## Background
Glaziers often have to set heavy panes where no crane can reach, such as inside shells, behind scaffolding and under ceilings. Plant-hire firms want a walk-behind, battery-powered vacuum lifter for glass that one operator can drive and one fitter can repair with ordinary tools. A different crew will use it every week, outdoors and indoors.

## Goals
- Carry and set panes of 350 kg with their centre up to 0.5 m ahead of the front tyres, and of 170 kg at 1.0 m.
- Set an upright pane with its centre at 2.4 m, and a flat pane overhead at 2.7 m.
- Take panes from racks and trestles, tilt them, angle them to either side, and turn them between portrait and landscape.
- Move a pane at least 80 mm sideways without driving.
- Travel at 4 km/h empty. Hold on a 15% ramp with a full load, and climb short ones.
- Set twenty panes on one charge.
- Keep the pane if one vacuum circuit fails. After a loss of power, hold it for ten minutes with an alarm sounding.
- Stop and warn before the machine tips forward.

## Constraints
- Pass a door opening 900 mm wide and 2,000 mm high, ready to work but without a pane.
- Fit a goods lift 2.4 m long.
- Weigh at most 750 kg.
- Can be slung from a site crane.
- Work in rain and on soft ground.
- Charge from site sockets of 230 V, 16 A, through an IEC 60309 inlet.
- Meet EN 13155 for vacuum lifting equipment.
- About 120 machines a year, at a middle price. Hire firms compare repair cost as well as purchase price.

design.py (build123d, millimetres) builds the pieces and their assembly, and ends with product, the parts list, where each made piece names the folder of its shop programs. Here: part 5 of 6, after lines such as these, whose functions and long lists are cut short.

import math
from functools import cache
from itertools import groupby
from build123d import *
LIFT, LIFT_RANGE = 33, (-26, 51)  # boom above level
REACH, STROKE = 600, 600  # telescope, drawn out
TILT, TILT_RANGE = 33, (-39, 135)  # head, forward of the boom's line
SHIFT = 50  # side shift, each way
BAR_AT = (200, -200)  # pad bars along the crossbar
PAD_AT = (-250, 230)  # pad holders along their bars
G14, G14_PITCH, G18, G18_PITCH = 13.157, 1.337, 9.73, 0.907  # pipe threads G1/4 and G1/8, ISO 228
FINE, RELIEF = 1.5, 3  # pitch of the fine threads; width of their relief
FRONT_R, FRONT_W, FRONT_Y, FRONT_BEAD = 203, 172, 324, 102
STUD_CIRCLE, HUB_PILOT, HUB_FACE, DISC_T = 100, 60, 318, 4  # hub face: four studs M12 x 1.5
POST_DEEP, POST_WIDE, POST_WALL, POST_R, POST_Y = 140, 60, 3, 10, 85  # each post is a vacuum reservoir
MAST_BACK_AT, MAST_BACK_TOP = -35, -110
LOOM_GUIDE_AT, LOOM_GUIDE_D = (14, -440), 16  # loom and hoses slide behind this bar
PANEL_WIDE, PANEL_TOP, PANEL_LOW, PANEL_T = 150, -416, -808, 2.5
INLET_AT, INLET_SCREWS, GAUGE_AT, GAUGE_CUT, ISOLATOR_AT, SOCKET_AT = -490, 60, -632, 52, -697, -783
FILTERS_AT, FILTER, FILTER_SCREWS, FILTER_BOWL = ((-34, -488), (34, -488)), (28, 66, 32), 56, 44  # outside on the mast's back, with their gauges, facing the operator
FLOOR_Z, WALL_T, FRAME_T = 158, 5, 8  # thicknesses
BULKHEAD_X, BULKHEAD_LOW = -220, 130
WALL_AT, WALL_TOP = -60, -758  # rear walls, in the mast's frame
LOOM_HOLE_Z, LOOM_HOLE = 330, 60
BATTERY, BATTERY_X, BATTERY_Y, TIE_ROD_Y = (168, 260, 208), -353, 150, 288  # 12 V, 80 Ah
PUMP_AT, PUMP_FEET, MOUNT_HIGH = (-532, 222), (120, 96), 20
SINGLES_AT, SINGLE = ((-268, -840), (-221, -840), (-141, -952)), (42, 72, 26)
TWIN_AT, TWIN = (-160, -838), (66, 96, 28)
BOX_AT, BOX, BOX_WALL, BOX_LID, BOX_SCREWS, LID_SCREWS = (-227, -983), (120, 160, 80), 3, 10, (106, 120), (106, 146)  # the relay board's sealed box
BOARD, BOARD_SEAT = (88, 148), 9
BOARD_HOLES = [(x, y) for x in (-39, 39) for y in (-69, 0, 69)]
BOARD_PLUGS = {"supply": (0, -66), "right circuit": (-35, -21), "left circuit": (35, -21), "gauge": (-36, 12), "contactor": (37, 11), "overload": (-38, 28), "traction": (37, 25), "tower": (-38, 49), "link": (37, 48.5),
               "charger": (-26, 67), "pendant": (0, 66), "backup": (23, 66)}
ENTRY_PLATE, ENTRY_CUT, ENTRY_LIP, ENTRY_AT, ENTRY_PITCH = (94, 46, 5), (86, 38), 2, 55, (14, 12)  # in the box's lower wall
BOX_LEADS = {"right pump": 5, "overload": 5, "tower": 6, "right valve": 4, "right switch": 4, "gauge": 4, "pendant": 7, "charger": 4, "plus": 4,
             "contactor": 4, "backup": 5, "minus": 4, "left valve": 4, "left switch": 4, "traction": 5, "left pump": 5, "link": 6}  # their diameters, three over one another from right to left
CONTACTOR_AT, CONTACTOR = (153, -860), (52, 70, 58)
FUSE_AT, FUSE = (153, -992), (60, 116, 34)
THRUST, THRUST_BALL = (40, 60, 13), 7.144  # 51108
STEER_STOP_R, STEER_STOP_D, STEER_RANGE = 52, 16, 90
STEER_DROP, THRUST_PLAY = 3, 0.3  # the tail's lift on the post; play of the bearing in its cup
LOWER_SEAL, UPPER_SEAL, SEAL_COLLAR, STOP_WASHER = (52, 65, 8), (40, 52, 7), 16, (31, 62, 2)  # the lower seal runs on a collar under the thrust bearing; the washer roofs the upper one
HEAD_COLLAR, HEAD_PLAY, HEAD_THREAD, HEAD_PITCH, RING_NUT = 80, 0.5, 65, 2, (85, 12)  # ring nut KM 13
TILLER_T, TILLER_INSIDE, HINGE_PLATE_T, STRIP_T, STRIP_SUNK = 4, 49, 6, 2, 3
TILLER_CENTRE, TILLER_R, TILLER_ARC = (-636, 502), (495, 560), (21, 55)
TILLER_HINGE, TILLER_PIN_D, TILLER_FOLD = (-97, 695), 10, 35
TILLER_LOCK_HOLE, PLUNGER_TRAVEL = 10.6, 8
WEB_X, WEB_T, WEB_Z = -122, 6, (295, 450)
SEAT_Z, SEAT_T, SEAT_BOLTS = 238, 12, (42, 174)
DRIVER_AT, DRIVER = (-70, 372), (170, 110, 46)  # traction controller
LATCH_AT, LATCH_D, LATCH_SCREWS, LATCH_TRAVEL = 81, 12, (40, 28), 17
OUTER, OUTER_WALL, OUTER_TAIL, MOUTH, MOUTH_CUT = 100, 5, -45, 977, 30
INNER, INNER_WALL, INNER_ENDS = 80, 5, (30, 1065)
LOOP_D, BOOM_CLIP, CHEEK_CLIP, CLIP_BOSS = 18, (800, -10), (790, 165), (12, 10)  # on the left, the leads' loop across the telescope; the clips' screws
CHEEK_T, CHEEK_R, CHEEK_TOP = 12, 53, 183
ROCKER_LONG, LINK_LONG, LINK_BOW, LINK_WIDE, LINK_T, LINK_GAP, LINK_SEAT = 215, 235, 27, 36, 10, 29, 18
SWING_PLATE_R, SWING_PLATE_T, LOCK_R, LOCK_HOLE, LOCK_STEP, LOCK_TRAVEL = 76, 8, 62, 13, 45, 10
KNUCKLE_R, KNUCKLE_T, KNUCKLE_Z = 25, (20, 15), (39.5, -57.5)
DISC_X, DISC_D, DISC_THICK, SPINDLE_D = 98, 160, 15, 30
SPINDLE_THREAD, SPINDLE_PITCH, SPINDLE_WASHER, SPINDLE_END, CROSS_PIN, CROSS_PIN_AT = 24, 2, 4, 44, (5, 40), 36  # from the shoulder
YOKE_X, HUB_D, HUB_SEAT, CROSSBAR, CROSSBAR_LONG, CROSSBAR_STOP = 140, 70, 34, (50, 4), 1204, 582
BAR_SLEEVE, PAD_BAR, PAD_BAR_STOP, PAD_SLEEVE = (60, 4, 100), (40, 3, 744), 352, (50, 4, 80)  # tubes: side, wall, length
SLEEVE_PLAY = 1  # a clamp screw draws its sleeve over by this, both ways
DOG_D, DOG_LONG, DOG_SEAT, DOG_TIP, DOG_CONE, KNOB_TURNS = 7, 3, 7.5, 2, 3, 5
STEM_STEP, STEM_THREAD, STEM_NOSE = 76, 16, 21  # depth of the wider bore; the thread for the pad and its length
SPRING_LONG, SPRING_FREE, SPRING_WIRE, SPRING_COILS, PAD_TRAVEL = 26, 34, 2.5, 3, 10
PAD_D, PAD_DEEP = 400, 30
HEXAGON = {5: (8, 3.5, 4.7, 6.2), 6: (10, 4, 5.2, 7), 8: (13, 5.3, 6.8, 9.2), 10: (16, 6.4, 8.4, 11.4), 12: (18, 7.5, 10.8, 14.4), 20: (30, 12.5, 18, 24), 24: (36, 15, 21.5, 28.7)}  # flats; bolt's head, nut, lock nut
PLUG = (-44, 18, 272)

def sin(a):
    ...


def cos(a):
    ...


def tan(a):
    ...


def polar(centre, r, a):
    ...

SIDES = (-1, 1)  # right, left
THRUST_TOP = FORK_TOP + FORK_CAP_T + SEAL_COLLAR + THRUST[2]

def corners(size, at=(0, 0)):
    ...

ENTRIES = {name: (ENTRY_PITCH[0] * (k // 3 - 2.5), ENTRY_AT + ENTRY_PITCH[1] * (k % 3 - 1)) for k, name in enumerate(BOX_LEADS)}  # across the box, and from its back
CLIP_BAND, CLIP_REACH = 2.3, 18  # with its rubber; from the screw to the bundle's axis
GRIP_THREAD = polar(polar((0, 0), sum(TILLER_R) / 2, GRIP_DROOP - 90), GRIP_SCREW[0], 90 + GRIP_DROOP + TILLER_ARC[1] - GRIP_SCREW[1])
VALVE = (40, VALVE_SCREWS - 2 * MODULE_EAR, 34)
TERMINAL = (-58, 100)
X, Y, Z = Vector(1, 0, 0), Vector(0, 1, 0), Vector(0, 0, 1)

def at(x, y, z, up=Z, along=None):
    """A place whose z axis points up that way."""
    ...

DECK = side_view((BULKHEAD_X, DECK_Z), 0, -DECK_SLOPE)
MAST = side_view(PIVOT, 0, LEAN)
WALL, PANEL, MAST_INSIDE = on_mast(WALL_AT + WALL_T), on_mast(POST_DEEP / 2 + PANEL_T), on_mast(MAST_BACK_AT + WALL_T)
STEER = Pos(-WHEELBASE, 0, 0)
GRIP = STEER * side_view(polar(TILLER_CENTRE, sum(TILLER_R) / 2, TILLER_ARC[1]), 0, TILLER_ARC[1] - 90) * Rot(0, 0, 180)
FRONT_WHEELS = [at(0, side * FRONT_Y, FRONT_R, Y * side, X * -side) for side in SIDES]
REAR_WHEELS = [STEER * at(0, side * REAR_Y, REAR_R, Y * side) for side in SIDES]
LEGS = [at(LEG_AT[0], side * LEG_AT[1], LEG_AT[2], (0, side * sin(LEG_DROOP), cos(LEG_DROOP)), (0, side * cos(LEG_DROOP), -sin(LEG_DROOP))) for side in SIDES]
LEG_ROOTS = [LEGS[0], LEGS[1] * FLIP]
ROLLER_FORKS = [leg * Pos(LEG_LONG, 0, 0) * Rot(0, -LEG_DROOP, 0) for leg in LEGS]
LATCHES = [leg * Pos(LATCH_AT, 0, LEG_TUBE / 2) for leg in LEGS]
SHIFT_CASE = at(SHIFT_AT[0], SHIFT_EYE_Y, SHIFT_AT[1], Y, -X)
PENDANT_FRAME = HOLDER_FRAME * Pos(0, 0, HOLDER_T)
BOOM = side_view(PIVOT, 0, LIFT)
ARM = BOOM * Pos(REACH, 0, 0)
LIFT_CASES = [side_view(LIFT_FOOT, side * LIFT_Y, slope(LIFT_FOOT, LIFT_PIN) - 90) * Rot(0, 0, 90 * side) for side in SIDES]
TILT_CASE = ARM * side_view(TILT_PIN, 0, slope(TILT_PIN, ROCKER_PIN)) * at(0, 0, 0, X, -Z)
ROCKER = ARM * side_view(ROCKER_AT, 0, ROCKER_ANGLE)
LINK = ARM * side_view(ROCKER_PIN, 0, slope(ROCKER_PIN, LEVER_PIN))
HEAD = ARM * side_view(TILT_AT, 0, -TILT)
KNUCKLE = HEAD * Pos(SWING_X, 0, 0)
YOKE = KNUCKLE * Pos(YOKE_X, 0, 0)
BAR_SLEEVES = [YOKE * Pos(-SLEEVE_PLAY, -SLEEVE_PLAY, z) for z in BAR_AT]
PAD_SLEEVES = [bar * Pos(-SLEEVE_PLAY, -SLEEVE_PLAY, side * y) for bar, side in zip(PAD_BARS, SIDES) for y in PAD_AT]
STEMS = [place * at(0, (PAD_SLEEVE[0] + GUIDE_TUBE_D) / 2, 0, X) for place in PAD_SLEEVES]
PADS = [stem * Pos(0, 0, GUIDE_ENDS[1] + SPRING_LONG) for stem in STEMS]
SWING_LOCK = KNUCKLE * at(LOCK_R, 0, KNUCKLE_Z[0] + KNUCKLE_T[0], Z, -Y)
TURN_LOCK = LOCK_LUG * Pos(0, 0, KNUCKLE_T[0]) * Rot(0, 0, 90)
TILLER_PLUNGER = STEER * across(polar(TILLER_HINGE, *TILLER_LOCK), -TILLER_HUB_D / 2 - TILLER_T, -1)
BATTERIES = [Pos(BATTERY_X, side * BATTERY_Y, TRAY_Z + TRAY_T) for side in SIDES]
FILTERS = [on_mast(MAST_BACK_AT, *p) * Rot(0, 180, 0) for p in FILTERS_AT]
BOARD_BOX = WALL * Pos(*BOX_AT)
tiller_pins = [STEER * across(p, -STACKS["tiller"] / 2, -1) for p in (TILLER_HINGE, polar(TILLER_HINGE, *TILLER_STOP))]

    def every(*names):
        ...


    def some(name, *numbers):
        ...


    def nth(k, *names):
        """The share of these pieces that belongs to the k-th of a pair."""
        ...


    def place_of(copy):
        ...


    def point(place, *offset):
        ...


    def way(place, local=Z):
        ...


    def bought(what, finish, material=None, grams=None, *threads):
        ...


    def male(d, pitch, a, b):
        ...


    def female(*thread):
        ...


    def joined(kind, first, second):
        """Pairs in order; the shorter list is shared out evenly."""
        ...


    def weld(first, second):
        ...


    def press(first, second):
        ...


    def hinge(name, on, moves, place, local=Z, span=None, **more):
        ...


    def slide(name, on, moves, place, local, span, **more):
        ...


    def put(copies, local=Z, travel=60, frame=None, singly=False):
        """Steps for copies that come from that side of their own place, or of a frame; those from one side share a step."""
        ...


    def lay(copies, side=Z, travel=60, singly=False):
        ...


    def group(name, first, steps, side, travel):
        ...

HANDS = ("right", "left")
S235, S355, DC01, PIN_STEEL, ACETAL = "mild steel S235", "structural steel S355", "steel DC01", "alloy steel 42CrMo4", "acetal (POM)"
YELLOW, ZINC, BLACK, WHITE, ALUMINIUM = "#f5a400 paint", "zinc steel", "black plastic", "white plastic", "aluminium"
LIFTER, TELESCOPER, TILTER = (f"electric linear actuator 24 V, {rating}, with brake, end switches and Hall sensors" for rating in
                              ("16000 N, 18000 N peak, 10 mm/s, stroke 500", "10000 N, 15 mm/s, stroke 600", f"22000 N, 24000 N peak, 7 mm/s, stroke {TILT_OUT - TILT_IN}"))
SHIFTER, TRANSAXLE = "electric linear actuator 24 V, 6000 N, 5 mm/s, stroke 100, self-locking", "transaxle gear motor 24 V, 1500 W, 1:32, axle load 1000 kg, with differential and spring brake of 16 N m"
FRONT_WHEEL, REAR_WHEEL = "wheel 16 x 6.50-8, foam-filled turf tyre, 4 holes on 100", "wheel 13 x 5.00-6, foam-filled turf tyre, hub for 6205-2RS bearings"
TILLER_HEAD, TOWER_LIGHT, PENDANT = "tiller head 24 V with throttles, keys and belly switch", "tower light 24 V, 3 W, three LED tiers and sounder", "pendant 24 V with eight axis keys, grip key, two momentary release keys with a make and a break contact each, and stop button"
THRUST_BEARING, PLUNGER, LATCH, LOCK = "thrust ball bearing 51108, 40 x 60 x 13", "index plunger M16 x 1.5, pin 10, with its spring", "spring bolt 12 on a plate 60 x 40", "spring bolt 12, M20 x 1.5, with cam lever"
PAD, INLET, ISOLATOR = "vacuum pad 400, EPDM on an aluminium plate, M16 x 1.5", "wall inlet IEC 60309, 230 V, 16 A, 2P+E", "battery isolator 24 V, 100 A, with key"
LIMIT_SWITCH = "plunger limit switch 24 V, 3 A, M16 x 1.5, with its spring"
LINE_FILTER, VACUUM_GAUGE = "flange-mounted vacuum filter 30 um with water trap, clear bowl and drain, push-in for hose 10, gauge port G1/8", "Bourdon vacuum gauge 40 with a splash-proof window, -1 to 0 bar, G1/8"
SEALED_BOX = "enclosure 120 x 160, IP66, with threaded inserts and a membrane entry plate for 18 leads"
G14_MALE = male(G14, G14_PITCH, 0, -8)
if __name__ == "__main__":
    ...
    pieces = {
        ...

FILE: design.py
        "Spindle nut": bought("lock nut M24 x 2, ISO 10512", ZINC, "steel", None, female(SPINDLE_THREAD, SPINDLE_PITCH, 0, HEXAGON[SPINDLE_THREAD][2])),
        "Stop washer": bought("washer {} x {} x {}, stainless".format(*STOP_WASHER), "stainless steel", "stainless steel 304"),
        "Ring nut": bought("slotted ring nut KM 13, DIN 981, M65 x 2", ZINC, "steel", None, female(HEAD_THREAD, HEAD_PITCH, 0, RING_NUT[1])),
        "Cross pin": bought("slotted spring pin ISO 8752, 5 x 40", "blackened steel", "spring steel"),
        "Spring seat": bought("support washer DIN 988, 40 x 50 x 2.5", "ground steel", "steel"),
        "Loop clip": bought("cushioned loop clamp 18 mm with long foot, M5", "black rubber", "steel", 9),
        "Switch nut": bought("panel nut M16 x 1.5", ZINC, "brass", None, female(16, 1.5, 0, 5)),
        "Panel nut": bought("panel nut M20 x 1.5", BLACK, "PA6", None, female(20, 1.5, 0, 5)),
        "Gauge nut": bought("ring nut M52 x 2 of the gauge", BLACK, "PA6", None, female(GAUGE_CUT, 2, 0, 8)),
        "Earth terminal": bought("ring terminal M5 for the earth wire", "brass", "copper"),
        "Board box": bought(SEALED_BOX, "#c4c7c9 plastic", "PC", 330, *[female(3, 0.5, [*p, BOARD_SEAT], [*p, BOX_WALL]) for p in BOARD_HOLES], *[female(4, 0.7, [*p, BOX[2]], [*p, BOX[2] - 8]) for p in corners(LID_SCREWS)]),
        "Entry plate": bought(SEALED_BOX, "#77797c rubber", "TPE", 30),
        "Box lid": bought("lid 120 x 160 with foamed-in gasket, IP66", "#c4c7c9 plastic", "PC", 90),
        "Slope sensor": bought("two-axis slope sensor 12 x 12 for a circuit board", BLACK, "PC", 1),
        **{name: bought(THRUST_BEARING, "ground steel", "bearing steel 100Cr6", grams) for name, grams in (("Thrust race", 44), ("Thrust balls", 30), ("Thrust washer", 46))},
        "Transaxle": bought(TRANSAXLE, ALUMINIUM, "aluminium", 20000, *[female(12, 1.75, [x, y, SEAT_Z - FRONT_R], [x, y, 0]) for x, y in corners((2 * SEAT_BOLTS[0], 2 * SEAT_BOLTS[1]))]),
        "Drive motor": bought(TRANSAXLE, "black paint", "steel", 13000),
        "Drive brake": bought(TRANSAXLE, ZINC, "steel", 3000),
        "Wheel hub": bought(TRANSAXLE, ZINC, "steel", 2200, *[male(12, 1.5, [*p, HUB_FACE - FRONT_Y], [*p, HUB_FACE - FRONT_Y + 22]) for p in (polar((0, 0), STUD_CIRCLE / 2, a) for a in range(45, 360, 90))]),
        "Front rim": bought(FRONT_WHEEL, "#b4b8bc paint", "steel", 3000),
        "Front tyre": bought(FRONT_WHEEL, "black rubber", "rubber", 12000),
        "Rear rim": bought(REAR_WHEEL, "#b4b8bc paint", "steel", 2200),
        "Rear tyre": bought(REAR_WHEEL, "black rubber", "rubber", 6000),
        "Shift actuator": bought(SHIFTER, BLACK, "aluminium", 1500),
        "Shift rod": bought(SHIFTER, "chrome", "steel", 320),
        **{f"{name} {part}": bought(what, finish, material, grams) for name, what, weights in (("Lift", LIFTER, (4200, 1700, 2100)), ("Telescope", TELESCOPER, (4200, 1800, 2200)), ("Tilt", TILTER, (4200, 1200, 1500)))
           for (part, finish, material), grams in zip((("actuator", "#26282b paint", "aluminium"), ("tube", ALUMINIUM, "aluminium"), ("rod", "chrome", "stainless steel")), weights)},
        "Tiller head": bought(TILLER_HEAD, "#2e3033 plastic", "PA6-GF30", 1900, *[female(6, 1, [x, side * TILLER_INSIDE / 2, z], [x, side * 5, z]) for side in SIDES for x, z in [GRIP_THREAD]]),
        "Throttle": bought(TILLER_HEAD, "#f08a00 plastic", "PA6", 60),
        "Key pad": bought(TILLER_HEAD, "#f08a00 plastic", "PA6", 25),
        "Grip switch": bought(TILLER_HEAD, "#f08a00 plastic", "PA6", 8),
        "Belly button": bought(TILLER_HEAD, "#c8202a plastic", "PA6", 60),
        "Tiller plunger": bought(PLUNGER, ZINC, "steel", 40, male(16, 1.5, 0, -26)),
        "Plunger knob": bought(PLUNGER, BLACK, "steel", 40),
        "Leg latch": bought(LATCH, ZINC, "steel", 90),
        "Latch bolt": bought(LATCH, ZINC, "steel", 90),
        "Spring lock": bought(LOCK, ZINC, "steel", 80, male(20, 1.5, 0, -KNUCKLE_T[0])),
        "Lock bolt": bought(LOCK, ZINC, "steel", 80),
        "Star knob": bought("star knob 60 with stud M10 x 25 and coned dog point", BLACK, "PA6", 70, male(10, 1.5, 25, 0)),
        "Crossbar plug": bought("ribbed plug for square tube 50", BLACK, "LDPE"),
        "Bar plug": bought("ribbed plug for square tube 40", BLACK, "LDPE"),
        "Overload switch": bought(LIMIT_SWITCH, BLACK, "PA6", 140, male(16, 1.5, 42, -6)),
        "Switch plunger": bought(LIMIT_SWITCH, "stainless steel", "stainless steel", 10),
        "Pendant": bought(PENDANT, WHITE, "ABS", 350),
        "Stop button": bought(PENDANT, "#c8202a plastic", "ABS", 10),
        "Tower base": bought(TOWER_LIGHT, "#2e3033 plastic", "PC", 70, male(20, 1.5, 0, -14)),
        "Green lamp": bought(TOWER_LIGHT, "#1f8a3c plastic", "PC", 40),
        "Amber lamp": bought(TOWER_LIGHT, "#d8b420 plastic", "PC", 40),
        "Red lamp": bought(TOWER_LIGHT, "#b81c24 plastic", "PC", 40),
        "Sounder": bought(TOWER_LIGHT, "#77797c plastic", "PC", 60),
        "Inlet base": bought(INLET, "#e4e4e0 plastic", "PA6", 90, *[female(4, 0.7, [0, side * INLET_SCREWS / 2, 0], [0, side * INLET_SCREWS / 2, 12]) for side in SIDES]),
        "Mains inlet": bought(INLET, "#1560b0 plastic", "PA6", 130),
        "Vacuum switch": bought("digital vacuum switch 24 V, 0 to -1 bar, two NPN outputs, M20 x 1.5", "#d8dadc plastic", "PC", 60, male(20, 1.5, 0, -18)),
        "Isolator": bought(ISOLATOR, BLACK, "PA6", 140, male(20, 1.5, 0, -20)),
        "Isolator key": bought(ISOLATOR, "#c8202a plastic", "PA6", 10),
        "Pendant socket": bought("round socket on a square flange, with plug, 16 poles, 24 V", BLACK, "PA6", 60),
        "Battery gauge": bought("battery gauge 24 V, 0.5 W, cut-out 52", BLACK, "ABS", 90, male(GAUGE_CUT, 2, 0, -20)),
        "Actuator controller": bought("motor controller 24 V, 20 A, 30 A peak, potted, IP67, with Hall inputs and a position output", BLACK, "PA6", 110),
        "Lift controller": bought("twin motor controller 24 V, 2 x 25 A, potted, IP67, keeps two actuators in step, with two position outputs", BLACK, "PA6", 230),
        "Traction controller": bought("traction controller 24 V, 90 A, 150 A peak, with brake output and inputs for travel, forward and full speed", ALUMINIUM, "aluminium", 1100),
        "Charger": bought("battery charger 230 V to 24 V, 10 A, IP65, with mains fuse, thermal cut-out and drive-inhibit contact", ALUMINIUM, "aluminium", 1600),
        "Contactor": bought("sealed contactor 24 V, 100 A, 400 A peak", BLACK, "PA6", 400),
        "Fuse block": bought("fuse block 24 V with a minus bar and seven ways: 100 A slow, 40 A, 2 x 25 A, 2 x 15 A and 10 A", BLACK, "PA6", 340),
        "Battery": bought("AGM battery 12 V, 80 Ah", "#3a3c40 plastic", "ABS", 24000),
        "Backup battery": bought("back-up battery 24 V, 0.3 Ah, NiMH, potted, with trickle charger and resettable fuse", BLACK, "PA6", 200),
        "Vacuum pump": bought("diaphragm vacuum pump 24 V, 60 W, 32 l/min", ALUMINIUM, "aluminium", 1700),
        "Pump mount": bought("rubber buffer mount 20 x 20 M6, stud 18 and tapped hole", "black rubber", "steel", 18, female(6, 1, 0, 6), male(6, 1, MOUNT_HIGH, MOUNT_HIGH + 18)),
        "Release valve": bought("solenoid valve 3/2 for vacuum, normally open, 24 V, 8 W", ALUMINIUM, "aluminium", 320),
        "Line filter": bought(LINE_FILTER, ALUMINIUM, "aluminium", 110, female(G18, G18_PITCH, *[[0, FILTER[1] / 2 - deep, FILTER[2] / 2] for deep in (0, 11)]),
                              *[female(4, 0.7, [0, side * FILTER_SCREWS / 2, 0], [0, side * FILTER_SCREWS / 2, 9]) for side in SIDES]),
        "Filter bowl": bought(LINE_FILTER, "clear", "PC", 12),
        "Vacuum gauge stem": bought(VACUUM_GAUGE, "brass", "brass", 23, male(G18, G18_PITCH, 0, -8)),
        "Vacuum gauge": bought(VACUUM_GAUGE, "black paint", S235, 47),
        "Vacuum gauge dial": bought(VACUUM_GAUGE, "white paint", "aluminium", 1.5),
        "Vacuum gauge pointer": bought(VACUUM_GAUGE, "black paint", "aluminium", 0.15),
        "Vacuum gauge window": bought(VACUUM_GAUGE, "clear", "PC", 2),
        "Hose elbow": bought("elbow G1/4 with seal, push-in for hose 10", "brass", "brass", 45, G14_MALE),
        "Check valve": bought("check valve elbow G1/4 with seal, push-in for hose 10", "brass", "brass", 45, G14_MALE),
        "Drain plug": bought("screw plug G1/4 with seal", "brass", "brass", None, G14_MALE),
        "Hose end": bought("swaged hose end G1/4 with seal", "chrome", "brass", None, G14_MALE),
        "Pipe coupling": bought("compression coupling, pipe 12 to hose", "chrome", "brass"),
        "Pipe clamp": bought("pipe clamp 12", BLACK, "PP"),
        "Pad plate": bought(PAD, ALUMINIUM, "aluminium", 1300, female(STEM_THREAD, FINE, RELIEF, STEM_NOSE + 1)),
        "Pad": bought(PAD, "#8f98a3 rubber", "rubber EPDM", 1800),
        "Loom grommet": bought("rubber grommet for a hole of 60", "black rubber", "rubber"),
        "Lead grommet": bought("rubber grommet for a hole of 20", "black rubber", "rubber"),
    }

    TOWER_PARTS = ("Tower base", "Green lamp", "Amber lamp", "Red lamp", "Sounder")
    GRIP_PARTS = ("Tiller head", "Throttle", "Belly button", "Key pad", "Grip switch")
    GAUGE_PARTS = ("Vacuum gauge stem", "Vacuum gauge", "Vacuum gauge dial", "Vacuum gauge pointer", "Vacuum gauge window")
    CLIP_PARTS = ("Clip boss", "Loop clip", "Clip screw")
    DRIVER_SCREWS = some("Module screw", 15, 16)
    KNOBS = every("Star knob")
    bodies = {
        "chassis": ["Floor-1"],
        "carriage": every("Carriage side", "Carriage web", "Axle seat", "Case tab", "Guide bar", "Bar screw", "Transaxle", "Drive motor", "Drive brake", "Axle bolt", "Hood skin", "Hood side", "Mudguard", "Hood screw",
                          "Traction controller", "Shift actuator") + DRIVER_SCREWS + nth(1, "Shim ring 10") + ["Shift pin-1", "Circlip 10-1"],
        "thrust bearing": every("Thrust race", "Thrust balls"),
        "overload plunger": every("Switch plunger"),
        "steering": every("Fork", "Fork cap", "Steering post", "Steering stop", "Rear axle", "Seal collar", "Thrust washer", "Bearing inner ring", "Bearing spacer", "Axle nut", "Stop washer", "Tiller hub", "Right tiller bracket", "Left tiller bracket",
                          "Plunger boss", "Tiller bolt", "Tiller nut", "Tiller plunger", "Tiller pin") + nth(0, "Shim ring 10") + some("Circlip 10", 3, 4),
        "plunger": every("Plunger knob"),
        "tiller": every("Tiller side", "Tiller top", "Tiller belly", "Tiller wall", "Hinge plate", "Tiller screw", "Grip screw", *GRIP_PARTS) + ["Lead grommet-3"],
        "boom": every("Outer boom", "Boom cap", "Boom sleeve", "Boom bush", "Collar side", "Collar strip", "Saddle", "Saddle pin", "Boom eye", "Case lug", "Pad shim", "Wear pad", "Pad key", "Key washer", "Key screw", "Pad screw", "Vacuum pipe", "Pipe coupling", "Pipe clamp",
                      "Clamp screw", "Telescope actuator", "Telescope tube", "Tube saddle", "Saddle screw") + ["Eye pin-3", "Eye nut-3", "Eye washer-3"] + nth(0, *CLIP_PARTS),
        "arm": every("Inner boom", "Inner cap", "Wear button", "Seam button", "Tail pad", "Cheek", "Cheek eye", "Cheek boss", "Rod lug", "Telescope rod", "Tower bracket", "Tower screw", *TOWER_PARTS, "Tilt pin", "Tilt washer", "Tilt bolt", "Pivot pin",
                     "Pivot washer", "Pivot bolt") + ["Eye pin-4", "Eye nut-4", "Eye washer-4", "Panel nut-4"] + nth(1, *CLIP_PARTS),
        "tilt case": every("Tilt actuator", "Tilt tube"),
        "tilt rod": every("Tilt rod"),
        "rocker": every("Rocker") + ["Pivot sleeve-1", "Pivot bush-1", "Pivot bush-2", "Link pin-1", "Circlip 16-3"] + some("Shim ring 16", 5, 6),
        "link": every("Curved link", "Link spacer", "Link bush"),
        "head": every("Head side", "Head block", "Swing plate") + ["Pivot sleeve-2", "Link pin-2", "Circlip 16-4"] + some("Shim ring 16", 7, 8) + some("Pivot bush", 3, 4, 5, 6),
        "knuckle": every("Knuckle top", "Knuckle bottom", "Index disc", "Spindle", "Flange screw", "Swing pin", "Shim ring 20", "Circlip 20", "Spindle washer", "Spindle nut", "Cross pin") + ["Spring lock-1"],
        "swing bolt": ["Lock bolt-1"],
        "yoke": every("Yoke hub", "Hub bush", "Crossbar", "Lock lug", "Crossbar plug", "Crossbar screw") + ["Spring lock-2", "Stop nut-1", "Stop nut-2"],
        "turn bolt": ["Lock bolt-2"],
    }
    joints = [
        slide("shift", "chassis", "carriage", SHIFT_CASE, Z, [-SHIFT, SHIFT]),
        slide("drop", "chassis", "thrust bearing", STEER * Pos(0, 0, THRUST_TOP), Z, [-STEER_DROP, 0], holds_by="load"),
        slide("overload plunger", "chassis", "overload plunger", place_of("Switch plunger-1"), Z, [-STEER_DROP, 0]),
        hinge("steer", "thrust bearing", "steering", STEER * Pos(0, 0, THRUST_TOP - THRUST[2] / 2), Z, [-STEER_RANGE, STEER_RANGE], holds_by="hand"),
        slide("plunger", "steering", "plunger", TILLER_PLUNGER, Z, [0, PLUNGER_TRAVEL], holds_by=["Tiller plunger-1", "Plunger knob-1"]),
        hinge("fold", "steering", "tiller", tiller_pins[0], Z, [-TILLER_FOLD, 0], after={"plunger": PLUNGER_TRAVEL}, holds_by=["Plunger knob-1", "Hinge plate-1"]),
        hinge("lift", "chassis", "boom", BOOM, -Y, [a - LIFT for a in LIFT_RANGE]),
        slide("telescope", "boom", "arm", ARM, X, [-REACH, STROKE - REACH]),
        hinge("tilt", "arm", "head", HEAD, Y, [a - TILT for a in TILT_RANGE]),  # beyond 100 the crossbar is first turned level, to pass under the boom, with its pad bars 200 or more from the hub
        hinge("rocker", "arm", "rocker", ROCKER, Y),
        hinge("link", "rocker", "link", LINK, Y),
        hinge("tilt case", "arm", "tilt case", TILT_CASE, Y),
        slide("tilt rod", "tilt case", "tilt rod", TILT_CASE, Z, None),
        slide("swing lock", "knuckle", "swing bolt", SWING_LOCK, Z, [0, LOCK_TRAVEL], holds_by=["Spring lock-1", "Lock bolt-1"]),
        hinge("swing", "head", "knuckle", KNUCKLE, Z, [-90, 90], after={"swing lock": LOCK_TRAVEL}, holds_by=["Lock bolt-1", "Swing plate-1"]),
        slide("turn lock", "yoke", "turn bolt", TURN_LOCK, Z, [0, LOCK_TRAVEL], holds_by=["Spring lock-2", "Lock bolt-2"]),
        hinge("turn", "knuckle", "yoke", YOKE, X, after={"turn lock": LOCK_TRAVEL}, holds_by=["Lock bolt-2", "Index disc-1"]),  # the hoses allow half a turn each way
    ]
    stops = [{"joint": "steer", "at": side * STEER_RANGE, "between": ["Steering stop-1", "Tail bottom-1"]} for side in SIDES]
    stops += [{"joint": "drop", "at": 0, "between": ["Thrust race-1", "Head tube-1"]}, {"joint": "drop", "at": -STEER_DROP, "between": ["Stop washer-1", "Head tube-1"]}]
    stops += [{"joint": "swing", "at": side * 90, "between": ["Knuckle top-1", f"Head side-{k + 1}"]} for k, side in enumerate(SIDES)]
    stops += [{"joint": "fold", "at": a, "between": ["Tiller pin-2", "Hinge plate-1"]} for a in (-TILLER_FOLD, 0)]
    loops = [{"between": ["link", "head"], "at": point(LINK, LINK_LONG, 0, 0), "axis": list(Y)}, {"between": ["tilt rod", "rocker"], "at": point(LINK), "axis": list(Y)}]
    springs = [{"copy": "Overload spring-1", "from": ["thrust bearing", point(place_of("Overload spring-1"))], "to": ["chassis", point(place_of("Spring seat-1"))]}]

    for k, (side, hand) in enumerate(zip(SIDES, HANDS)):
        n, leg, case, stick = k + 1, f"{hand} leg", f"{hand} lift case", f"{hand} lift rod"
        bodies |= {
            f"{hand} front wheel": nth(k, "Wheel hub", "Front rim", "Front tyre", "Wheel nut"),
            f"{hand} rear wheel": nth(k, "Rear rim", "Rear tyre", "Bearing outer ring"),
            leg: nth(k, "Leg", "Leg sleeve", "Roller fork", "Roller axle", "Leg latch", "Latch screw") + [f"Screw boss-{n}"],
            f"{hand} latch": nth(k, "Latch bolt"),
            f"{hand} inner roller": nth(k, "Roller")[:1],
            f"{hand} outer roller": nth(k, "Roller")[1:],
            case: nth(k, "Lift actuator", "Lift tube"),
            stick: nth(k, "Lift rod"),
        }
        joints += [
            hinge(f"{hand} front wheel", "carriage", f"{hand} front wheel", FRONT_WHEELS[k], Z * side),
            hinge(f"{hand} rear wheel", "steering", f"{hand} rear wheel", REAR_WHEELS[k], Z * side),
            slide(f"{hand} latch", leg, f"{hand} latch", LATCHES[k], X, [0, LATCH_TRAVEL], holds_by=[f"Leg latch-{n}", f"Latch bolt-{n}"]),
            hinge(leg, "chassis", leg, LEGS[k], Z * side, [0, 90], after={f"{hand} latch": LATCH_TRAVEL}, holds_by=[f"Latch bolt-{n}", f"Leg plate-{2 * n}"]),
            *[hinge(f"{hand} {which} roller", leg, f"{hand} {which} roller", place_of(copy)) for which, copy in zip(("inner", "outer"), nth(k, "Roller"))],
            hinge(case, "chassis", case, LIFT_CASES[k], X),
            slide(stick, case, stick, LIFT_CASES[k], Z, None),
        ]
        stops += [{"joint": leg, "at": a, "between": [f"Leg-{n}", stop]} for a, stop in zip((0, 90), nth(k, "Leg stop"))]
        loops += [{"between": [stick, "boom"], "at": point(place_of(f"Lift rod-{n}")), "axis": list(Y)}]

    def clamped(name, on, place, local, span, knob, bar):
        """A sleeve that slides on its bar once its star knob is screwed back. The knob's cone finds the nearest of the bar's holes, and its dog point takes the load in shear."""
        bodies[f"{name} knob"] = [knob]
        return [{**hinge(f"{name} knob", name, f"{name} knob", place_of(knob), Z, [0, 360 * KNOB_TURNS]), "type": "screw", "pitch": 1.5}, slide(name, on, name, place, local, span, after={f"{name} knob": 360 * KNOB_TURNS}, holds_by=[knob, bar])]

    BAR_SPAN = (DISC_D / 2 + BAR_SLEEVE[2] / 2, CROSSBAR_STOP - 5 - BAR_SLEEVE[2] / 2)
    PAD_OUT = PAD_BAR_STOP - 5 - PAD_SLEEVE[2] / 2
    for k, (end, level) in enumerate(zip((1, -1), ("upper", "lower"))):
        n, bar = k + 1, f"{level} bar"
        bodies[bar] = nth(k, "Bar sleeve", "Pad bar", "Bar plug", "Pad bar screw") + [f"Screw boss-{n + 2}"] + some("Stop nut", 2 * n + 1, 2 * n + 2)
        joints += clamped(bar, "yoke", BAR_SLEEVES[k], Z * end, [z - abs(BAR_AT[k]) for z in BAR_SPAN], KNOBS[k], f"Crossbar-{n}")
        for j, (side, hand) in enumerate(zip(SIDES, HANDS)):
            m, holder, pad = 2 * k + j + 1, f"{level} {hand} holder", f"{level} {hand} pad"
            bodies[holder] = [f"Pad sleeve-{m}", f"Stem guide-{m}", f"Screw boss-{m + 4}", f"Pad spring-{m}"]
            bodies[pad] = [f"{name}-{m}" for name in ("Pad stem", "Stem seal", "Pad plate", "Pad", "Hose end")]
            inner = max((BAR_SLEEVE[0] + PAD_SLEEVE[2]) / 2 - side * SLEEVE_PLAY, PAD_D + 1 - abs(PAD_AT[1 - j]))  # the pads meet before the sleeves do
            joints += clamped(holder, bar, PAD_SLEEVES[m - 1], Z * side * SIDES[k], [inner - abs(PAD_AT[j]), PAD_OUT - abs(PAD_AT[j])], KNOBS[m + 1], f"Pad bar-{n}")
            joints += [slide(pad, holder, pad, STEMS[m - 1], Z, [-PAD_TRAVEL, 0]) | {"type": "turn-slide", "range": {"slide": [-PAD_TRAVEL, 0], "turn": [-180, 180]}}]
            stops += [{"joint": f"{pad}.slide", "at": a, "between": [f"{name}-{m}", f"Stem guide-{m}"]} for a, name in ((0, "Pad stem"), (-PAD_TRAVEL, "Pad plate"))]
            springs += [{"copy": f"Pad spring-{m}", "from": [holder, point(place_of(f"Pad spring-{m}"))], "to": [pad, point(PADS[m - 1])]}]

    POSTS, WALLS = every("Mast post"), every("Right rear wall", "Left rear wall")
    TAB_ROOTS = [root for wall in WALLS for root in ("Bulkhead-1", "Floor-1", wall)] + [root for wall in WALLS for root in ("Bulkhead-1", wall)] + ["Mast post-2"]
    joins = [
        *weld("Mast post", "Floor"), *weld("Mast gable", POSTS), *weld("Mast cap", "Mast gable"), *weld("Mast cap", POSTS), *weld("Mast sleeve", POSTS), *weld("Port boss", POSTS * 2 + ["Floor-1"] * 2), *weld("Mast back", POSTS), *weld("Loom guide", POSTS), *weld("Mast tie", POSTS[:1]), *weld("Mast tie", POSTS[1:]),
        *weld("Foot plate", POSTS), *weld("Bulkhead", "Floor"), *weld("Keel", "Floor"), *weld("Keel", "Foot plate"), *weld("Keel", "Bulkhead"), *weld(WALLS, POSTS), *weld(WALLS, "Floor"), *weld("Battery tray", "Keel"), *weld("Battery stop", "Battery tray"),
        *weld("Cover tab", TAB_ROOTS), *weld("Tail side", POSTS), *weld("Tail side", "Tail bottom"), *weld("Tail side", "Tail top"), *weld("Tail side", "Tail end"), *weld("Tail top", POSTS),
        *weld("Weight stud", "Tail side"), *weld("Switch shelf", "Mast back"), *weld("Lug pad", "Bulkhead"), *weld("Rod tab", "Bulkhead"),
        *weld("Leg plate", "Bulkhead"), *weld("Leg stop", some("Leg plate", 1, 3)), *weld("Leg stop", some("Leg plate", 2, 4)), *weld("Leg spacer", "Leg plate"),
        *weld("Carriage web", "Carriage side"), *weld("Axle seat", "Carriage side"), *weld("Case tab", ["Carriage side-1"]), *weld("Hood skin", "Hood side"), *weld("Mudguard", "Hood side"),
        *weld("Fork cap", every("Fork", "Steering post", "Steering stop")), *weld("Rear axle", "Fork"), *weld("Tiller hub", every("Right tiller bracket", "Left tiller bracket")), *weld("Plunger boss", "Right tiller bracket"),
        *weld("Tiller top", "Tiller side"), *weld("Tiller belly", "Tiller side"), *weld("Tiller wall", every("Tiller top", "Tiller belly")), *weld("Leg sleeve", "Leg"), *weld("Roller fork", "Leg"), *weld("Screw boss", every("Roller fork", "Bar sleeve", "Pad sleeve")),
        *weld("Pin keeper", "Boom pin"), *weld("Pendant holder", "Holder bar"), *weld("Holder hook", "Pendant holder"),
        *weld(every("Boom cap", "Boom sleeve", "Collar side", "Collar strip", "Saddle", "Boom eye", "Case lug"), "Outer boom"),
        *weld(every("Inner cap", "Cheek", "Rod lug"), "Inner boom"), *weld("Cheek eye", "Cheek"), *weld("Cheek boss", "Cheek"), *weld("Clip boss", ["Outer boom-1", "Cheek-2"]),
        *weld(every("Rocker", "Head side"), "Pivot sleeve"), *weld("Link spacer", "Curved link"), *weld("Head block", every("Head side", "Swing plate")), *weld("Index disc", every("Knuckle top", "Knuckle bottom")),
        *weld("Crossbar", "Yoke hub"), *weld("Lock lug", ["Crossbar-1"]), *weld("Pad bar", "Bar sleeve"), *weld("Stem guide", "Pad sleeve"),
        # The bushes in turned seats, the spring pin and ribbed plugs are sold oversize too, and drawn as they sit
        *press("Guide bush", "Guide lug"), *press(every("Upper steering bush", "Lower steering bush", "Upper steering seal", "Lower steering seal"), "Head tube"), *press("Cross pin", "Spindle"), *press("Earth stud", "Mast panel"), *joined("snap", "Cover plug", "Left cover"),
        *press("Bearing outer ring", "Rear rim"), *press("Boom bush", "Boom sleeve"), *press("Pivot bush", ["Pivot sleeve-1", "Pivot sleeve-2", "Head block-1"]), *press("Link bush", "Curved link"), *press("Hub bush", "Yoke hub"),
        *press("Vacuum gauge pointer", "Vacuum gauge"), *press("Vacuum gauge window", "Vacuum gauge"), *press("Crossbar plug", "Crossbar"), *press("Bar plug", "Pad bar"), *joined("clamp", "Pipe clamp", "Vacuum pipe"),
        *joined("crimp", "Pipe coupling", "Vacuum pipe"),  # a nut draws a cutting ring into the pipe
        *joined("glue", "Pad", "Pad plate"),  # vulcanised on by the pad's maker
        *joined("glue", "Slope sensor", "Relay board"),  # soldered on by the board's maker
        *joined("rests", "Pendant", every("Holder hook", "Pendant holder")),
        *joined("rests", "Battery", "Battery tray"),  # and the bar across them is drawn down by its two rods
    ]

    ALONG, UNDER = Vector(way(BOOM, X)), Vector(way(BOOM, -Z))
    order = [
        {"put": ["Floor-1"]}, *lay("Mast post"), *put("Mast sleeve", Z, 80), *put("Port boss"), *put("Mast gable"), *put("Mast cap"), *lay("Mast back", -X, 100), *put("Loom guide", X, 100), *put("Mast tie"), *lay("Foot plate"), *lay("Keel"), *lay("Bulkhead", X),
        *lay(WALLS), *lay("Battery tray"), *lay("Battery stop"), *put("Cover tab"), *lay("Tail bottom", -X), *lay("Tail side", -X), *lay("Tail top", -X), *lay("Tail end", -X), *put("Weight stud"),
        *lay("Switch shelf", -X), *lay(every("Lug pad", "Rod tab"), X), *put("Leg plate", X, 120, singly=True),
        *[step for name in ("Leg spacer", "Leg stop") for k in (0, 1) for step in put(nth(k, name), X, 150, LEG_ROOTS[k])],
        *group("head tube", ["Head tube-1"], [*put("Upper steering bush", Z, 45), *put("Upper steering seal", -Z, 15), *put("Lower steering bush", -Z, 120)], -Z, 260), *put("Ring nut", Z, 20),
        *put("Spring seat", -Z, 70), *put("Overload spring", -Z, 70),
        *[step for k in range(1, 5) for step in group(f"guide lug {k}", [f"Guide lug-{k}"], put([f"Guide bush-{k}"], Z, 25), X, 60)], *put("Lug washer", Z, 10), *put("Lug bolt", Z, 90), *put("Lug shim", -X, 25),
        *lay("Loom grommet", X, 20), *put(some("Lead grommet", 1, 2), Z, 20), *put("Drain plug"),
        *group("carriage", ["Carriage side-1"], [*lay(every("Carriage web", "Case tab") + ["Axle seat-1"], Y), *lay(["Axle seat-2"], Y), *lay(["Carriage side-2"], Y), *lay(every("Shift actuator", "Shift rod"), -X),
                                                 *lay(nth(1, "Shim ring 10"), -X, 30, True), *put(["Shift pin-1"]), *put(["Circlip 10-1"], Z, 10), *put("Traction controller"), *put(DRIVER_SCREWS)], X, 120),
        *put("Guide bar", Z, 450), *put("Bar screw", Z, 25), {"put": ["Shift pin-2"], "path": [[0, 0, 36], [30, -30, 0], [0, 0, 250]]}, *put(["Circlip 10-2"], Z, 10),
        *lay(every("Transaxle", "Drive motor", "Drive brake", "Wheel hub"), X, 250), *put("Axle bolt", Z, 40),
        *group("hood", ["Hood skin-1"], [*lay("Hood side", -Z), *put("Mudguard", -Y)], Z, 400), *put("Hood screw"),
        *[step for k in (0, 1) for step in put(nth(k, "Front rim", "Front tyre"), Z, 130)], *put("Wheel nut"),
        *group("switch", every("Overload switch", "Switch plunger"), lay(["Switch nut-1"], -Z), Z, 20), *put(["Switch nut-2"], Z, 20),
        *group("tiller hub", ["Tiller hub-1"], [*lay("Right tiller bracket", -Y), *lay("Left tiller bracket", Y), *put("Plunger boss"), *put("Stop washer", -Z, 10)], -Y, 150),
        *group("fork", ["Fork cap-1"], [*lay("Steering post", -Z, 400), *lay("Fork", -Z), *put("Rear axle", Z, 250), *lay("Steering stop"), *lay("Seal collar", Z, 380), *lay("Lower steering seal", Z, 380),
                                        *lay(every("Thrust washer", "Thrust balls", "Thrust race"), Z, 380)], -Z, 380),
        *[step for k, hand in enumerate(HANDS) for step in group(f"{hand} rear wheel", nth(k, "Rear rim", "Rear tyre"), [
            *put(some("Bearing inner ring", 2 * k + 1) + some("Bearing outer ring", 2 * k + 1), -Z), *put(nth(k, "Bearing spacer"), Z, 80), *put(some("Bearing inner ring", 2 * k + 2) + some("Bearing outer ring", 2 * k + 2))], Y * SIDES[k], 160)],
        *put("Axle nut"), *put("Tiller bolt", Z, 80), *put("Tiller nut"),
        *lay("Hinge plate", Z, 120), *put("Tiller pin", Z, 70), *put(nth(0, "Shim ring 10"), Z, 10, singly=True), *put(some("Circlip 10", 3, 4), Z, 10), *put(every("Tiller plunger", "Plunger knob")),
        *group("tiller", ["Tiller side-1"], [*lay(every("Tiller top", "Tiller belly"), Y), *lay("Tiller wall", Y), *lay(["Tiller side-2"], Y), *put(["Lead grommet-3"], Z, 40)], Vector(-sin(TILLER_ARC[0]), 0, cos(TILLER_ARC[0])), 90), *put("Tiller screw"),
        *put(every(*GRIP_PARTS), X, 60, GRIP), *put("Grip screw"),
        *[step for k, hand in enumerate(HANDS) for step in group(f"{hand} leg", nth(k, "Leg"), [
            *put(nth(k, "Leg sleeve")), *put(nth(k, "Roller fork"), X), *put([f"Screw boss-{k + 1}"], -Z, 20), *put(nth(k, "Roller"), -Z, 120, ROLLER_FORKS[k], True), *put(nth(k, "Roller axle"), Z, 120)], way(LEGS[k], X), 100)],
        *put("Leg pin", Z, 80), *put(nth(0, "Shim ring 16"), Z, 10, singly=True), *put(some("Circlip 16", 1, 2), Z, 10), *put(every("Leg latch", "Latch bolt")), *put("Latch screw"),
        *put("Hose elbow"), *put("Check valve"), *put("Release valve"), *put(["Earth terminal-1"]), *put("Earth screw"), *put("Pump mount"), *put("Mount screw"), *put("Vacuum pump"), *put("Pump nut", Z, 60),
        *[step for k, hand in enumerate(HANDS) for step in group(f"{hand} filter", nth(k, "Line filter", "Filter bowl"), put(nth(k, *GAUGE_PARTS), Z, 20), way(FILTERS[k]), 50)], *put("Filter screw", Z, 20),
        *put(every("Actuator controller", "Lift controller", "Backup battery", "Charger", "Contactor", "Fuse block")), *put(every("Board box", "Entry plate")), *put([c for c in every("Module screw") if c not in DRIVER_SCREWS], Z, 100),
        *group("relay board", ["Relay board-1"], put("Slope sensor", Z, 20), way(BOARD_BOX), 80), *put("Board screw", Z, 80), *put("Box lid", -Z), *put("Lid screw"),
        *group("panel", ["Mast panel-1"], [*put("Earth stud", -Z), *put(["Earth terminal-2"]), *put("Earth nut"), *put(every("Vacuum switch", "Isolator", "Isolator key", "Pendant socket", "Battery gauge")), *put(some("Panel nut", 1, 2, 3) + ["Gauge nut-1"]), *put("Socket screw"),
                                           *put(every("Inlet base", "Mains inlet")), *put("Inlet screw")], way(PANEL), 60), *put("Panel screw"),
        *[step for k, copy in enumerate(every("Counterweight")) for step in lay([copy], Y * SIDES[k % 2], 200)], *put("Weight washer"), *put("Weight bolt"),
        *[step for k in (0, 1) for step in lay(nth(k, "Lift actuator", "Lift tube", "Lift rod"))], *put(some("Eye pin", 1, 2), Z, 70),
        *[{"put": [f"{name}-{k + 1}"], "path": [[0, -25 * side, 0], [120, 0, 0], [0, 0, 300]]} for name in ("Eye washer", "Eye nut") for k, side in enumerate(SIDES)],
        *group("boom", ["Outer boom-1"], [*put("Boom cap"), *put("Boom sleeve", Z, 120), *put(["Collar side-1"], -Y), *put(["Collar side-2"], Y), *put("Collar strip"), *put("Saddle", Z, 80), *put("Boom eye"), *put("Case lug", -Z), *put(["Clip boss-1"]),
                                          *put("Boom bush"), *put("Pipe clamp"), *put("Clamp screw"), *put("Vacuum pipe", Z, 720), *put(some("Pipe coupling", 1, 3))], Z, 150),
        *group("boom pin", ["Boom pin-1"], put("Pin keeper"), Y, 260), *put("Keeper screw"),
        *group("holder", ["Holder bar-1"], [*put("Pendant holder", -X), *put("Holder hook", -Z, 100)], -Y, 60), *put("Holder screw", Z, 120), *put(every("Pendant", "Stop button"), Z, 130, PENDANT_FRAME), *put("Saddle pin", Z, 80),
        *group("arm", ["Inner boom-1"], [*put("Inner cap"), *put(["Cheek-1"], -Y), *put(["Cheek-2"], Y), *put("Cheek eye"), *put("Cheek boss", Z, 100, ARM), *put("Rod lug", -Z), *put(["Clip boss-2"]),
                                         *put(every("Wear button", "Seam button", "Tail pad"))], ALONG, 400),
        *[step for k, side in enumerate(SIDES * 2) for step in (
            {"group": f"mouth pad {k + 1}", "steps": [{"put": [f"Wear pad-{k + 1}"]}, *put([f"Pad shim-{k + 1}"], -Z, 10), *put(every("Pad key")[k:k + 1], -Z, 10)]},
            {"put": [f"@mouth pad {k + 1}"], "path": [list(ALONG * 100), [0, side * 150, 0]]})],
        *put("Key washer", Z, 15), *put("Key screw", Z, 30), *put("Pad screw"), *put("Loop clip"), *put("Clip screw"),
        *lay(every("Telescope actuator", "Telescope tube", "Telescope rod"), UNDER), *put(some("Eye pin", 3, 4), Z, 70), *put(some("Eye washer", 3, 4), Z, 20), *put(some("Eye nut", 3, 4), Z, 20),
        *put("Tube saddle", -Z), *put("Saddle screw"), *[{"put": [f"Pipe coupling-{2 * k + 2}"], "path": [list(ALONG * 14), [0, side * 60, 0]]} for k, side in enumerate(SIDES)],
        *lay(every("Tilt actuator", "Tilt tube", "Tilt rod"), -UNDER, 120), *put("Tilt pin", Z, 110), *put("Tilt washer"), *put("Tilt bolt"),
        *group("rocker", ["Pivot sleeve-1"], [*put(["Rocker-1"], -Y), *put(["Rocker-2"], Y), *put(some("Pivot bush", 1, 2))], -UNDER, 120),
        *group("head", ["Head block-1"], [*put(["Head side-1"], -Y), *put(["Head side-2"], Y), *put(["Pivot sleeve-2"], Z, 80), *put("Swing plate"), *put(some("Pivot bush", 3, 4, 5, 6))], way(HEAD, X), 120),
        *put("Pivot pin", Z, 110), *put("Pivot washer"), *put("Pivot bolt"),
        *group("link", ["Link spacer-1"], [*put(["Curved link-1"], -Y), *put(["Curved link-2"], Y), *put("Link bush")], way(LINK), 80), *put("Link pin", Z, 80), *put(nth(1, "Shim ring 16"), Z, 10, singly=True), *put(some("Circlip 16", 3, 4), Z, 10),
        *group("knuckle", ["Index disc-1"], [*put(every("Knuckle top", "Knuckle bottom"), -X), *put("Spindle", -Z, 250), *put("Flange screw", Z, 130)], way(HEAD, X), 120), *put("Swing pin", Z, 130), *put("Shim ring 20", Z, 10, singly=True), *put("Circlip 20", Z, 10),
        *put(["Spring lock-1", "Lock bolt-1"]),
        *group("yoke", ["Yoke hub-1"], [*put("Crossbar"), *put("Lock lug"), *put("Hub bush")], way(YOKE, X), 120), *put("Spindle washer"), *put("Spindle nut"), *put("Cross pin", Z, 40), *put(["Spring lock-2", "Lock bolt-2"]),
        *[step for k in (0, 1) for step in group(f"pad bar {k + 1}", nth(k, "Bar sleeve"), [*put(nth(k, "Pad bar"), X), *put([f"Screw boss-{k + 3}"])], way(YOKE, Z * -SIDES[k]), 520)],
        *[step for m in range(1, 5) for step in group(f"pad holder {m}", [f"Pad sleeve-{m}"], [*put([f"Stem guide-{m}"], Y, 60, PAD_SLEEVES[m - 1]), *put([f"Screw boss-{m + 4}"])], way(YOKE, Y * SIDES[(m - 1) % 2]), 200)],
        *put("Star knob"), *put(every("Crossbar screw", "Pad bar screw"), Z, 70), *put("Stop nut"), *put(every("Crossbar plug", "Bar plug")),
        *put("Pad stem", -Z, 120), *put("Pad spring"), *put("Stem seal", Z, 30), *[step for m in range(1, 5) for step in put([f"Pad plate-{m}", f"Pad-{m}"])], *put("Hose end"),
        *put("Tower bracket", -Y), *put("Tower screw"), *put(every(*TOWER_PARTS)), *put(["Panel nut-4"], Z, 20),
        *lay("Battery", Z, 260), *put("Battery rod"), *lay("Battery clamp"), *put("Battery nut"),
        *lay("Right cover", -Y, 320), {"put": ["Deck brace-1"], "path": [list(Vector(way(DECK)) * -10), list(Vector(way(DECK, X)) * 90), [0, 560, 0]]}, *put(nth(0, "Brace screw")),
        *lay("Left cover", Y, 320), *put("Cover screw"), *put(nth(1, "Brace screw")), *put("Cover plug"),
    ]

    def tangents(points):
        return [(b - a).normalized() for a, b in zip([points[0], *points], [*points[1:], points[-1]])]

    def stations(run):
        """A body's name holds for the points after it; they begin on the chassis."""
        body, found = "chassis", []
        for item in run:
            if isinstance(item, str):
                body = item
            else:
                found.append((body, Vector(item)))
        return found

    def cable(d, finish, through):
        return {"d": d, "finish": finish, "through": [[body, [round(v, 1) for v in p], [round(v, 3) for v in heading]] for body, p, heading in through]}

    def bent(d, run):
        """Straight from corner to corner, each bent at up to six diameters."""
        names, points = zip(*stations(run))
        legs = [b - a for a, b in zip(points, points[1:])]
        wants = [0, *[6 * d * tan(a.get_angle(b) / 2) for a, b in zip(legs, legs[1:])], 0]
        room = [min(1, leg.length / max(a + b, 1)) for leg, a, b in zip(legs, wants, wants[1:])]
        cuts = [want * min(room[max(k - 1, 0):k + 1]) for k, want in enumerate(wants)]
        through = []
        for k, leg in enumerate(legs):
            ends = [(names[k], points[k] + leg.normalized() * cuts[k]), (names[k + 1], points[k + 1] - leg.normalized() * cuts[k + 1])]
            ends = ends if leg.length - cuts[k] - cuts[k + 1] > d else ends[1:] if k == len(legs) - 1 else ends[:1]
            through += [(body, p, leg.normalized()) for body, p in ends if not through or (p - through[-1][1]).length > 1]
        return through

    def laid(d, *run):
        """FREE stands where it bows from one body to the next."""
        return [station for free, part in groupby(run, lambda item: item is FREE) if not free for station in bent(d, part)]

    def lead(d, finish, *run):
        return cable(d, finish, laid(d, *run))

    def hanging(*run):
        names, points = zip(*stations(run))
        return list(zip(names, points, tangents(points)))

    def coiled(body, spine, r, turns, first):
        """Four points a turn round a curve through the spine's points; it begins at the angle first from the left side."""
        axis, through = Spline(*map(Vector, spine)), []
        for k in range(int(4 * turns) + 1):
            t, a = k / 4 / turns, first + 90 * k
            ahead = axis % t
            side = (Y - ahead * ahead.Y).normalized()
            out, round_about = (side * cos(b) + ahead.cross(side) * sin(b) for b in (a, a + 90))
            through.append((body, axis @ t + out * r, (round_about * 2 * math.pi * r + ahead * axis.length / turns).normalized()))
        return through

    def mouth(body, place, local, reach, out=1):
        """A hose's end on a fitting; out is -1 where the hose arrives."""
        return [(body, Vector(point(place, *(local * reach))), Vector(way(place, local)) * out)]

    def in_tee(k, local, out=1):
        return mouth("arm", TEES[k], local, TEE_ARM, out)

    def backward(through):
        return [(body, p, -heading) for body, p, heading in through[::-1]]

    def mast(*corners):
        return [point(MAST, *corner) for corner in corners]

    def boom(*corners):
        return ["boom", *[point(BOOM, *corner) for corner in corners]]

    def arm(*corners):
        return ["arm", *[point(ARM, *corner) for corner in corners]]

    def top_of(at, size, dy=0, dw=0):
        return WALL_AT + WALL_T + size[2], at[0] + dy, at[1] + dw

    def into_box(name):
        """From below, through its entry, and over the board to its plug."""
        (x, z), (socket, dy, dw) = ENTRIES[name], SHARED_PLUGS.get(name, (name, 0, 0))
        (y, w), low = BOARD_PLUGS[socket], -BOX[1] / 2
        over = [(x, w, z)] if socket == "supply" else [(x, low + 30, z), (y, w + dw, z)]
        return [point(BOARD_BOX, *p) for p in ((x, low - 38 + x / 5, z), (x, low - ENTRY_PLATE[2], z), (x, low + BOX_WALL, z), *over, (y + dy, w + dw, BOARD_SEAT + 1.6))]

    def round_post(depth, w, end):
        """Across the front of a post, and back to a unit on the rear wall beside it, or to the board's lead of that name."""
        if end in BOX_LEADS:
            x, z = ENTRIES[end]
            return *mast((depth, -45, w), (depth, -131, w), (z - 25, -140, BOX_AT[1] - BOX[1] / 2 - 38 + x / 5)), *into_box(end)
        _, y, v = end
        if y > 0:
            return mast((depth, 45, w), (depth, 125, w), (min(depth - 20, 50), y, v), end)
        return mast((depth, -45, w), (depth, -131, w), (16, -131, v), *[(6, y, v)] * (y < -150), end)

    def plug(case, side, out=0):
        return point(case, PLUG[0], side * PLUG[1], PLUG[2] + out)

    def to_carriage(z):
        """Between the batteries, through the bulkhead, and round a level loop of 62 that rolls with the side shift: 50 each way move it by 25, on legs of 70."""
        back, front = BULKHEAD_X + 29, WEB_X - 7
        return (-590, 0, z + 48), (-545, 0, z + 26), (-460, 0, z), (back, 0, z), (back, -70, z), FREE, "carriage", (front, -70, z), (front, 0, z)

    def to_driver(z, y, top):
        """On through the web's window, to the traction controller's end."""
        return *to_carriage(z), (WEB_X - 30, y - 25, top), (WEB_X - 30, y, top), (-85, y, top), (-85, DRIVER_END, top)

    def terminal(k, side, *offset):
        return Vector(point(BATTERIES[k], TERMINAL[0], side * TERMINAL[1], BATTERY[2] + 10)) + Vector(offset or (0, 0, 0))

    def across_tub(depth, w, left, right):
        """From a unit on the left rear wall to one on the right."""
        return *round_post(depth, w, left)[::-1], *round_post(depth, w, right)

    def fused(dy, dw):
        return top_of(FUSE_AT, FUSE, dy, dw)

    def bridge(a, b, depth=0):
        return mast(a, (depth, *a[1:]), (depth, *b[1:]), b)

    def from_panel(back, lane, w, end):
        """Out of the back of a part on the panel, and down between the posts."""
        return *mast(back, (lane, *back[1:]), (lane, back[1] / 2, w)), *round_post(92, w, end)

    def under_pivot(dy=0, dz=0):
        """The loom slides behind its guide, and bows from there to the boom. As the boom sinks it lies down on the mast's back, 30 clear of the telescope actuator's case."""
        return *mast(*[(-12 - dz, 14 + dy, LOOM_GUIDE_AT[1] + dw) for dw in (-30, 30)]), FREE, *boom((118, 40 + dy, -93 + dz), (136, 40 + dy, -93 + dz))

    def to_boom(d, unit, w, lane, dy, dz, *run):
        """From the right rear wall up between the posts, once round the service loop, and under the pivot in the loom. The loop's radius of 40 goes from 32 to 51, and so takes up the 120 by which the loom slides."""
        depth, r, pitch = MAST_BACK_AT + WALL_T + lane, 40, 26
        below = *round_post(98, w, unit)[::-1], *mast((26, 4 + dy, w), (26, 10 + dy, -830), (depth, r, -760), (depth, r, SERVICE_AT - 20))
        loop = coiled("chassis", mast((depth, 0, SERVICE_AT), (depth + pitch, 0, SERVICE_AT)), r, 1, 0)
        return cable(d, DARK, laid(d, *below) + loop + laid(d, *mast((depth + pitch, r, SERVICE_AT + 20), (depth + pitch, r, SERVICE_AT + 50), (-12 - dz, 14 + dy, -510)), *under_pivot(dy, dz), *run))

    def telescope_loop(dy=0):
        """From the clip on the outer boom to the clip on the left cheek: 880 of lead, which hangs under the boom as drawn and rolls up into a loop of 175 as the telescope runs in."""
        (a, y, low), (b, v, high) = ((x, face + CLIP_BOSS[1] + CLIP_BAND + LOOP_D / 2 + dy, z - CLIP_REACH) for (x, z), face in ((BOOM_CLIP, OUTER / 2), (CHEEK_CLIP, INNER / 2 + CHEEK_T)))
        return *boom((a - 30, y, low), (a + 90, y, low), (1040, y, -82), (1100, y, -93)), FREE, *arm((860, v, 70), (856, v, high), (b + 8, v, high), (b - 25, v, high))

    # Electrics
    # Rails: 24 V, 100 A (150 A for seconds) from two batteries of 12 V in series, through the fuse of 100 A and the isolator. The contactor passes it on to the traction
    #   controller, and through a fuse and a feed each to the controllers of lift (40 A, 6 mm2), telescope and tilt (25 A, 4 mm2) and shift (10 A, 1.5 mm2).
    #   The relay board, varnished and in a sealed box, is fed ahead of the contactor through 15 A, so the vacuum stays alive. On it each vacuum circuit has 5 A, pendant and
    #   contactor 2 A, the interlocks 2 A, and each of the tower's lamps and the back-up battery a resettable fuse.
    #   Back-up, 24 V, 0.3 Ah: if the interlocks lose their supply with a pane gripped, it works red lamp and sounder (60 mA) for 5 hours. A Bourdon gauge on each circuit
    #   shows the pads' vacuum without current. After a release the machine is switched off in silence.
    #   230 V, 2 A goes from the inlet to the charger alone, which feeds the batteries through 15 A; mast and panel each have an earth stud, masked from the paint.
    # Drive motor (75 A, 150 A peak): traction controller, by two motor cables. Its Hall sensors and brake (1.3 A): the same, by the brake lead.
    #   The spring brake gives 2520 N at the tyres, more than the drive's peak: it holds a tonne on 25%, and on 17% with a reserve of 1.5.
    # Tiller head, with throttles and belly switch: traction controller, by the tiller lead.
    # Traction interlock, by a lead from the board. Travel goes through the charger's inhibit contact, which is open while it has mains. Forward needs no overload; without it
    #   the drive runs down its ramp, and reverse is left. Full speed needs both circuits released as well. With a pane it creeps at 0.15 m/s on a ramp of 0.1 m/s2, which
    #   leaves 480 N or more on the steering post: 11 J of motion, where tipping takes 30 to 50.
    # Slope sensor, on the relay board and zeroed on a level floor: with a pane gripped and the nose more than 3% down, travel stops both ways until the telescope is in and
    #   the boom at -20 or lower; telescope and lift controllers report both.
    # Lift actuators (2 x 18 A) with Hall sensors and end switches: lift controller, by a power and a signal lead each.
    # Tilt (18 A), telescope (17 A) and shift (6 A) actuators with Hall sensors and end switches: one controller each, by one lead of power and signal cores.
    # Pendant keys: relay board, and from there along the link, which carries signals only, to the four controllers. Its stop button lies in series with the contactor's coil.
    # Overload switch: pressed, it holds in the relay that enables rising, running out, tilt, shift and forward travel. Let out or cut off for 0.7 s, it lights the red lamp
    #   and sounds the alarm. What lessens the moment is left: running in, reversing, and lowering from level down, which the lift controller reports.
    # Tilt limit: with a pane, the head goes beyond a tilt of 110 only while the boom stands at 15 or more; lift and tilt controllers report both. At the limit, lift and
    #   tilting forward stop until the head is tilted back. So 350 kg ask 20.6 kN of the tilt actuator at most.
    # Vacuum switches, piped to the pads' side of their filters: one output works a pump (2.5 A) through its relay, between -0.65 and -0.7 bar; the other holds a relay in
    #   below -0.6 bar. With both in and no overload the green lamp is lit. If one drops out while gripping, or its plug or fuse does, amber and alarm come on, and the boom
    #   neither rises nor runs out.
    # Release valves (2 x 0.3 A): each has its own relay on its own circuit's fuse; without current they keep the pads on their reservoirs. The two release keys, one in each
    #   flank of the pendant, spring back. One switches the relays' plus and the other their minus, through a relay that is armed only while both are at rest and drops 0.5 s
    #   later: so both must be pressed together, and a key that sticks or is held lets nothing go. The release holds itself until the grip key or a loss of supply ends it.
    # Battery gauge: the board. Each circuit's pump, valve and switch share one latched plug, on which only minus pins lie beside the valve's; no other two plugs are alike.
    RED, BLUE, DARK, FREE = "#a51622 rubber", "#123c94 rubber", "black rubber", None
    PANEL_BACK, VALVE_TOP = POST_DEEP / 2 + PANEL_T, MAST_BACK_AT + WALL_T + VALVE[2]
    DRIVER_END = DRIVER_AT[0] + DRIVER[0] / 2
    HOSE_D, TEE_D, TEE_ARM, LOOM_D, SERVICE_AT = 10, 14, 42, 28, -660
    SHARED_PLUGS = {"plus": ("supply", -2.5, 0), "minus": ("supply", 2.5, 0), **{f"{hand} {name}": (f"{hand} circuit", 0, dw) for hand in HANDS for name, dw in (("pump", -5), ("valve", 0), ("switch", 5))}}
    TEES = [at(626, -110, 2146, (0.16, 0.1, 1), (-1, 0, 0.16)), at(444, -110, 1824, (1, 0, 0.1), (0.1, 0, -1))]  # blue and red: the run along z, the branch along x
    TILT_UNIT, TELESCOPE_UNIT, SHIFT_UNIT = SINGLES_AT
    PLUS_Z, MINUS_Z, TILLER_Z, INTERLOCK_Z, SHIFT_Z = (LOOM_HOLE_Z + z for z in (17, 7, -2, -9, -16))  # one over the other through the bulkhead
    cables = [
        lead(9, RED, terminal(0, 1, 0, 9, 0), terminal(1, -1, 0, -9, 0)),
        lead(9, RED, terminal(1, 1, -9, 0, 0), terminal(1, 1, -70, 0, 0), *mast((70, 170, -1010), fused(18, -40))),
        lead(9, RED, *mast((PANEL_BACK - 34, 10, ISOLATOR_AT), (PANEL_BACK - 34, 42, ISOLATOR_AT - 4), (34, 36, -975)), *round_post(96, -975, fused(-18, -40))),
        lead(9, RED, *mast((PANEL_BACK - 34, 0, ISOLATOR_AT - 10), (36, 8, -914)), *round_post(100, -914, top_of(CONTACTOR_AT, CONTACTOR, -10, -26))),
        lead(9, RED, *mast(top_of(CONTACTOR_AT, CONTACTOR, 12, -26), (116, 165, -914), (116, 0, -918)), *to_driver(PLUS_Z, 110, 385)),
        lead(9, DARK, terminal(0, -1, -9, 0, 0), terminal(0, -1, -70, 0, 0), *mast((102, -190, -965), (102, 0, -965)), *to_driver(MINUS_Z, 95, 368)),
        lead(9, DARK, terminal(0, -1, 0, -9, 0), terminal(0, -1, 0, -34, 0), terminal(0, -1, -70, -34, 0), *mast((102, -200, -992)), *round_post(102, -992, fused(0, -52))),
        lead(9, RED, *bridge(top_of(CONTACTOR_AT, CONTACTOR, 22, -10), fused(22, 50), 34)),
        *[lead(7, colour, *across_tub(112, w, fused(*tap), top_of(TWIN_AT, TWIN, 10, dw))) for colour, w, tap, dw in ((RED, -902, (22, 32), 26), (DARK, -926, (12, -52), 12))],
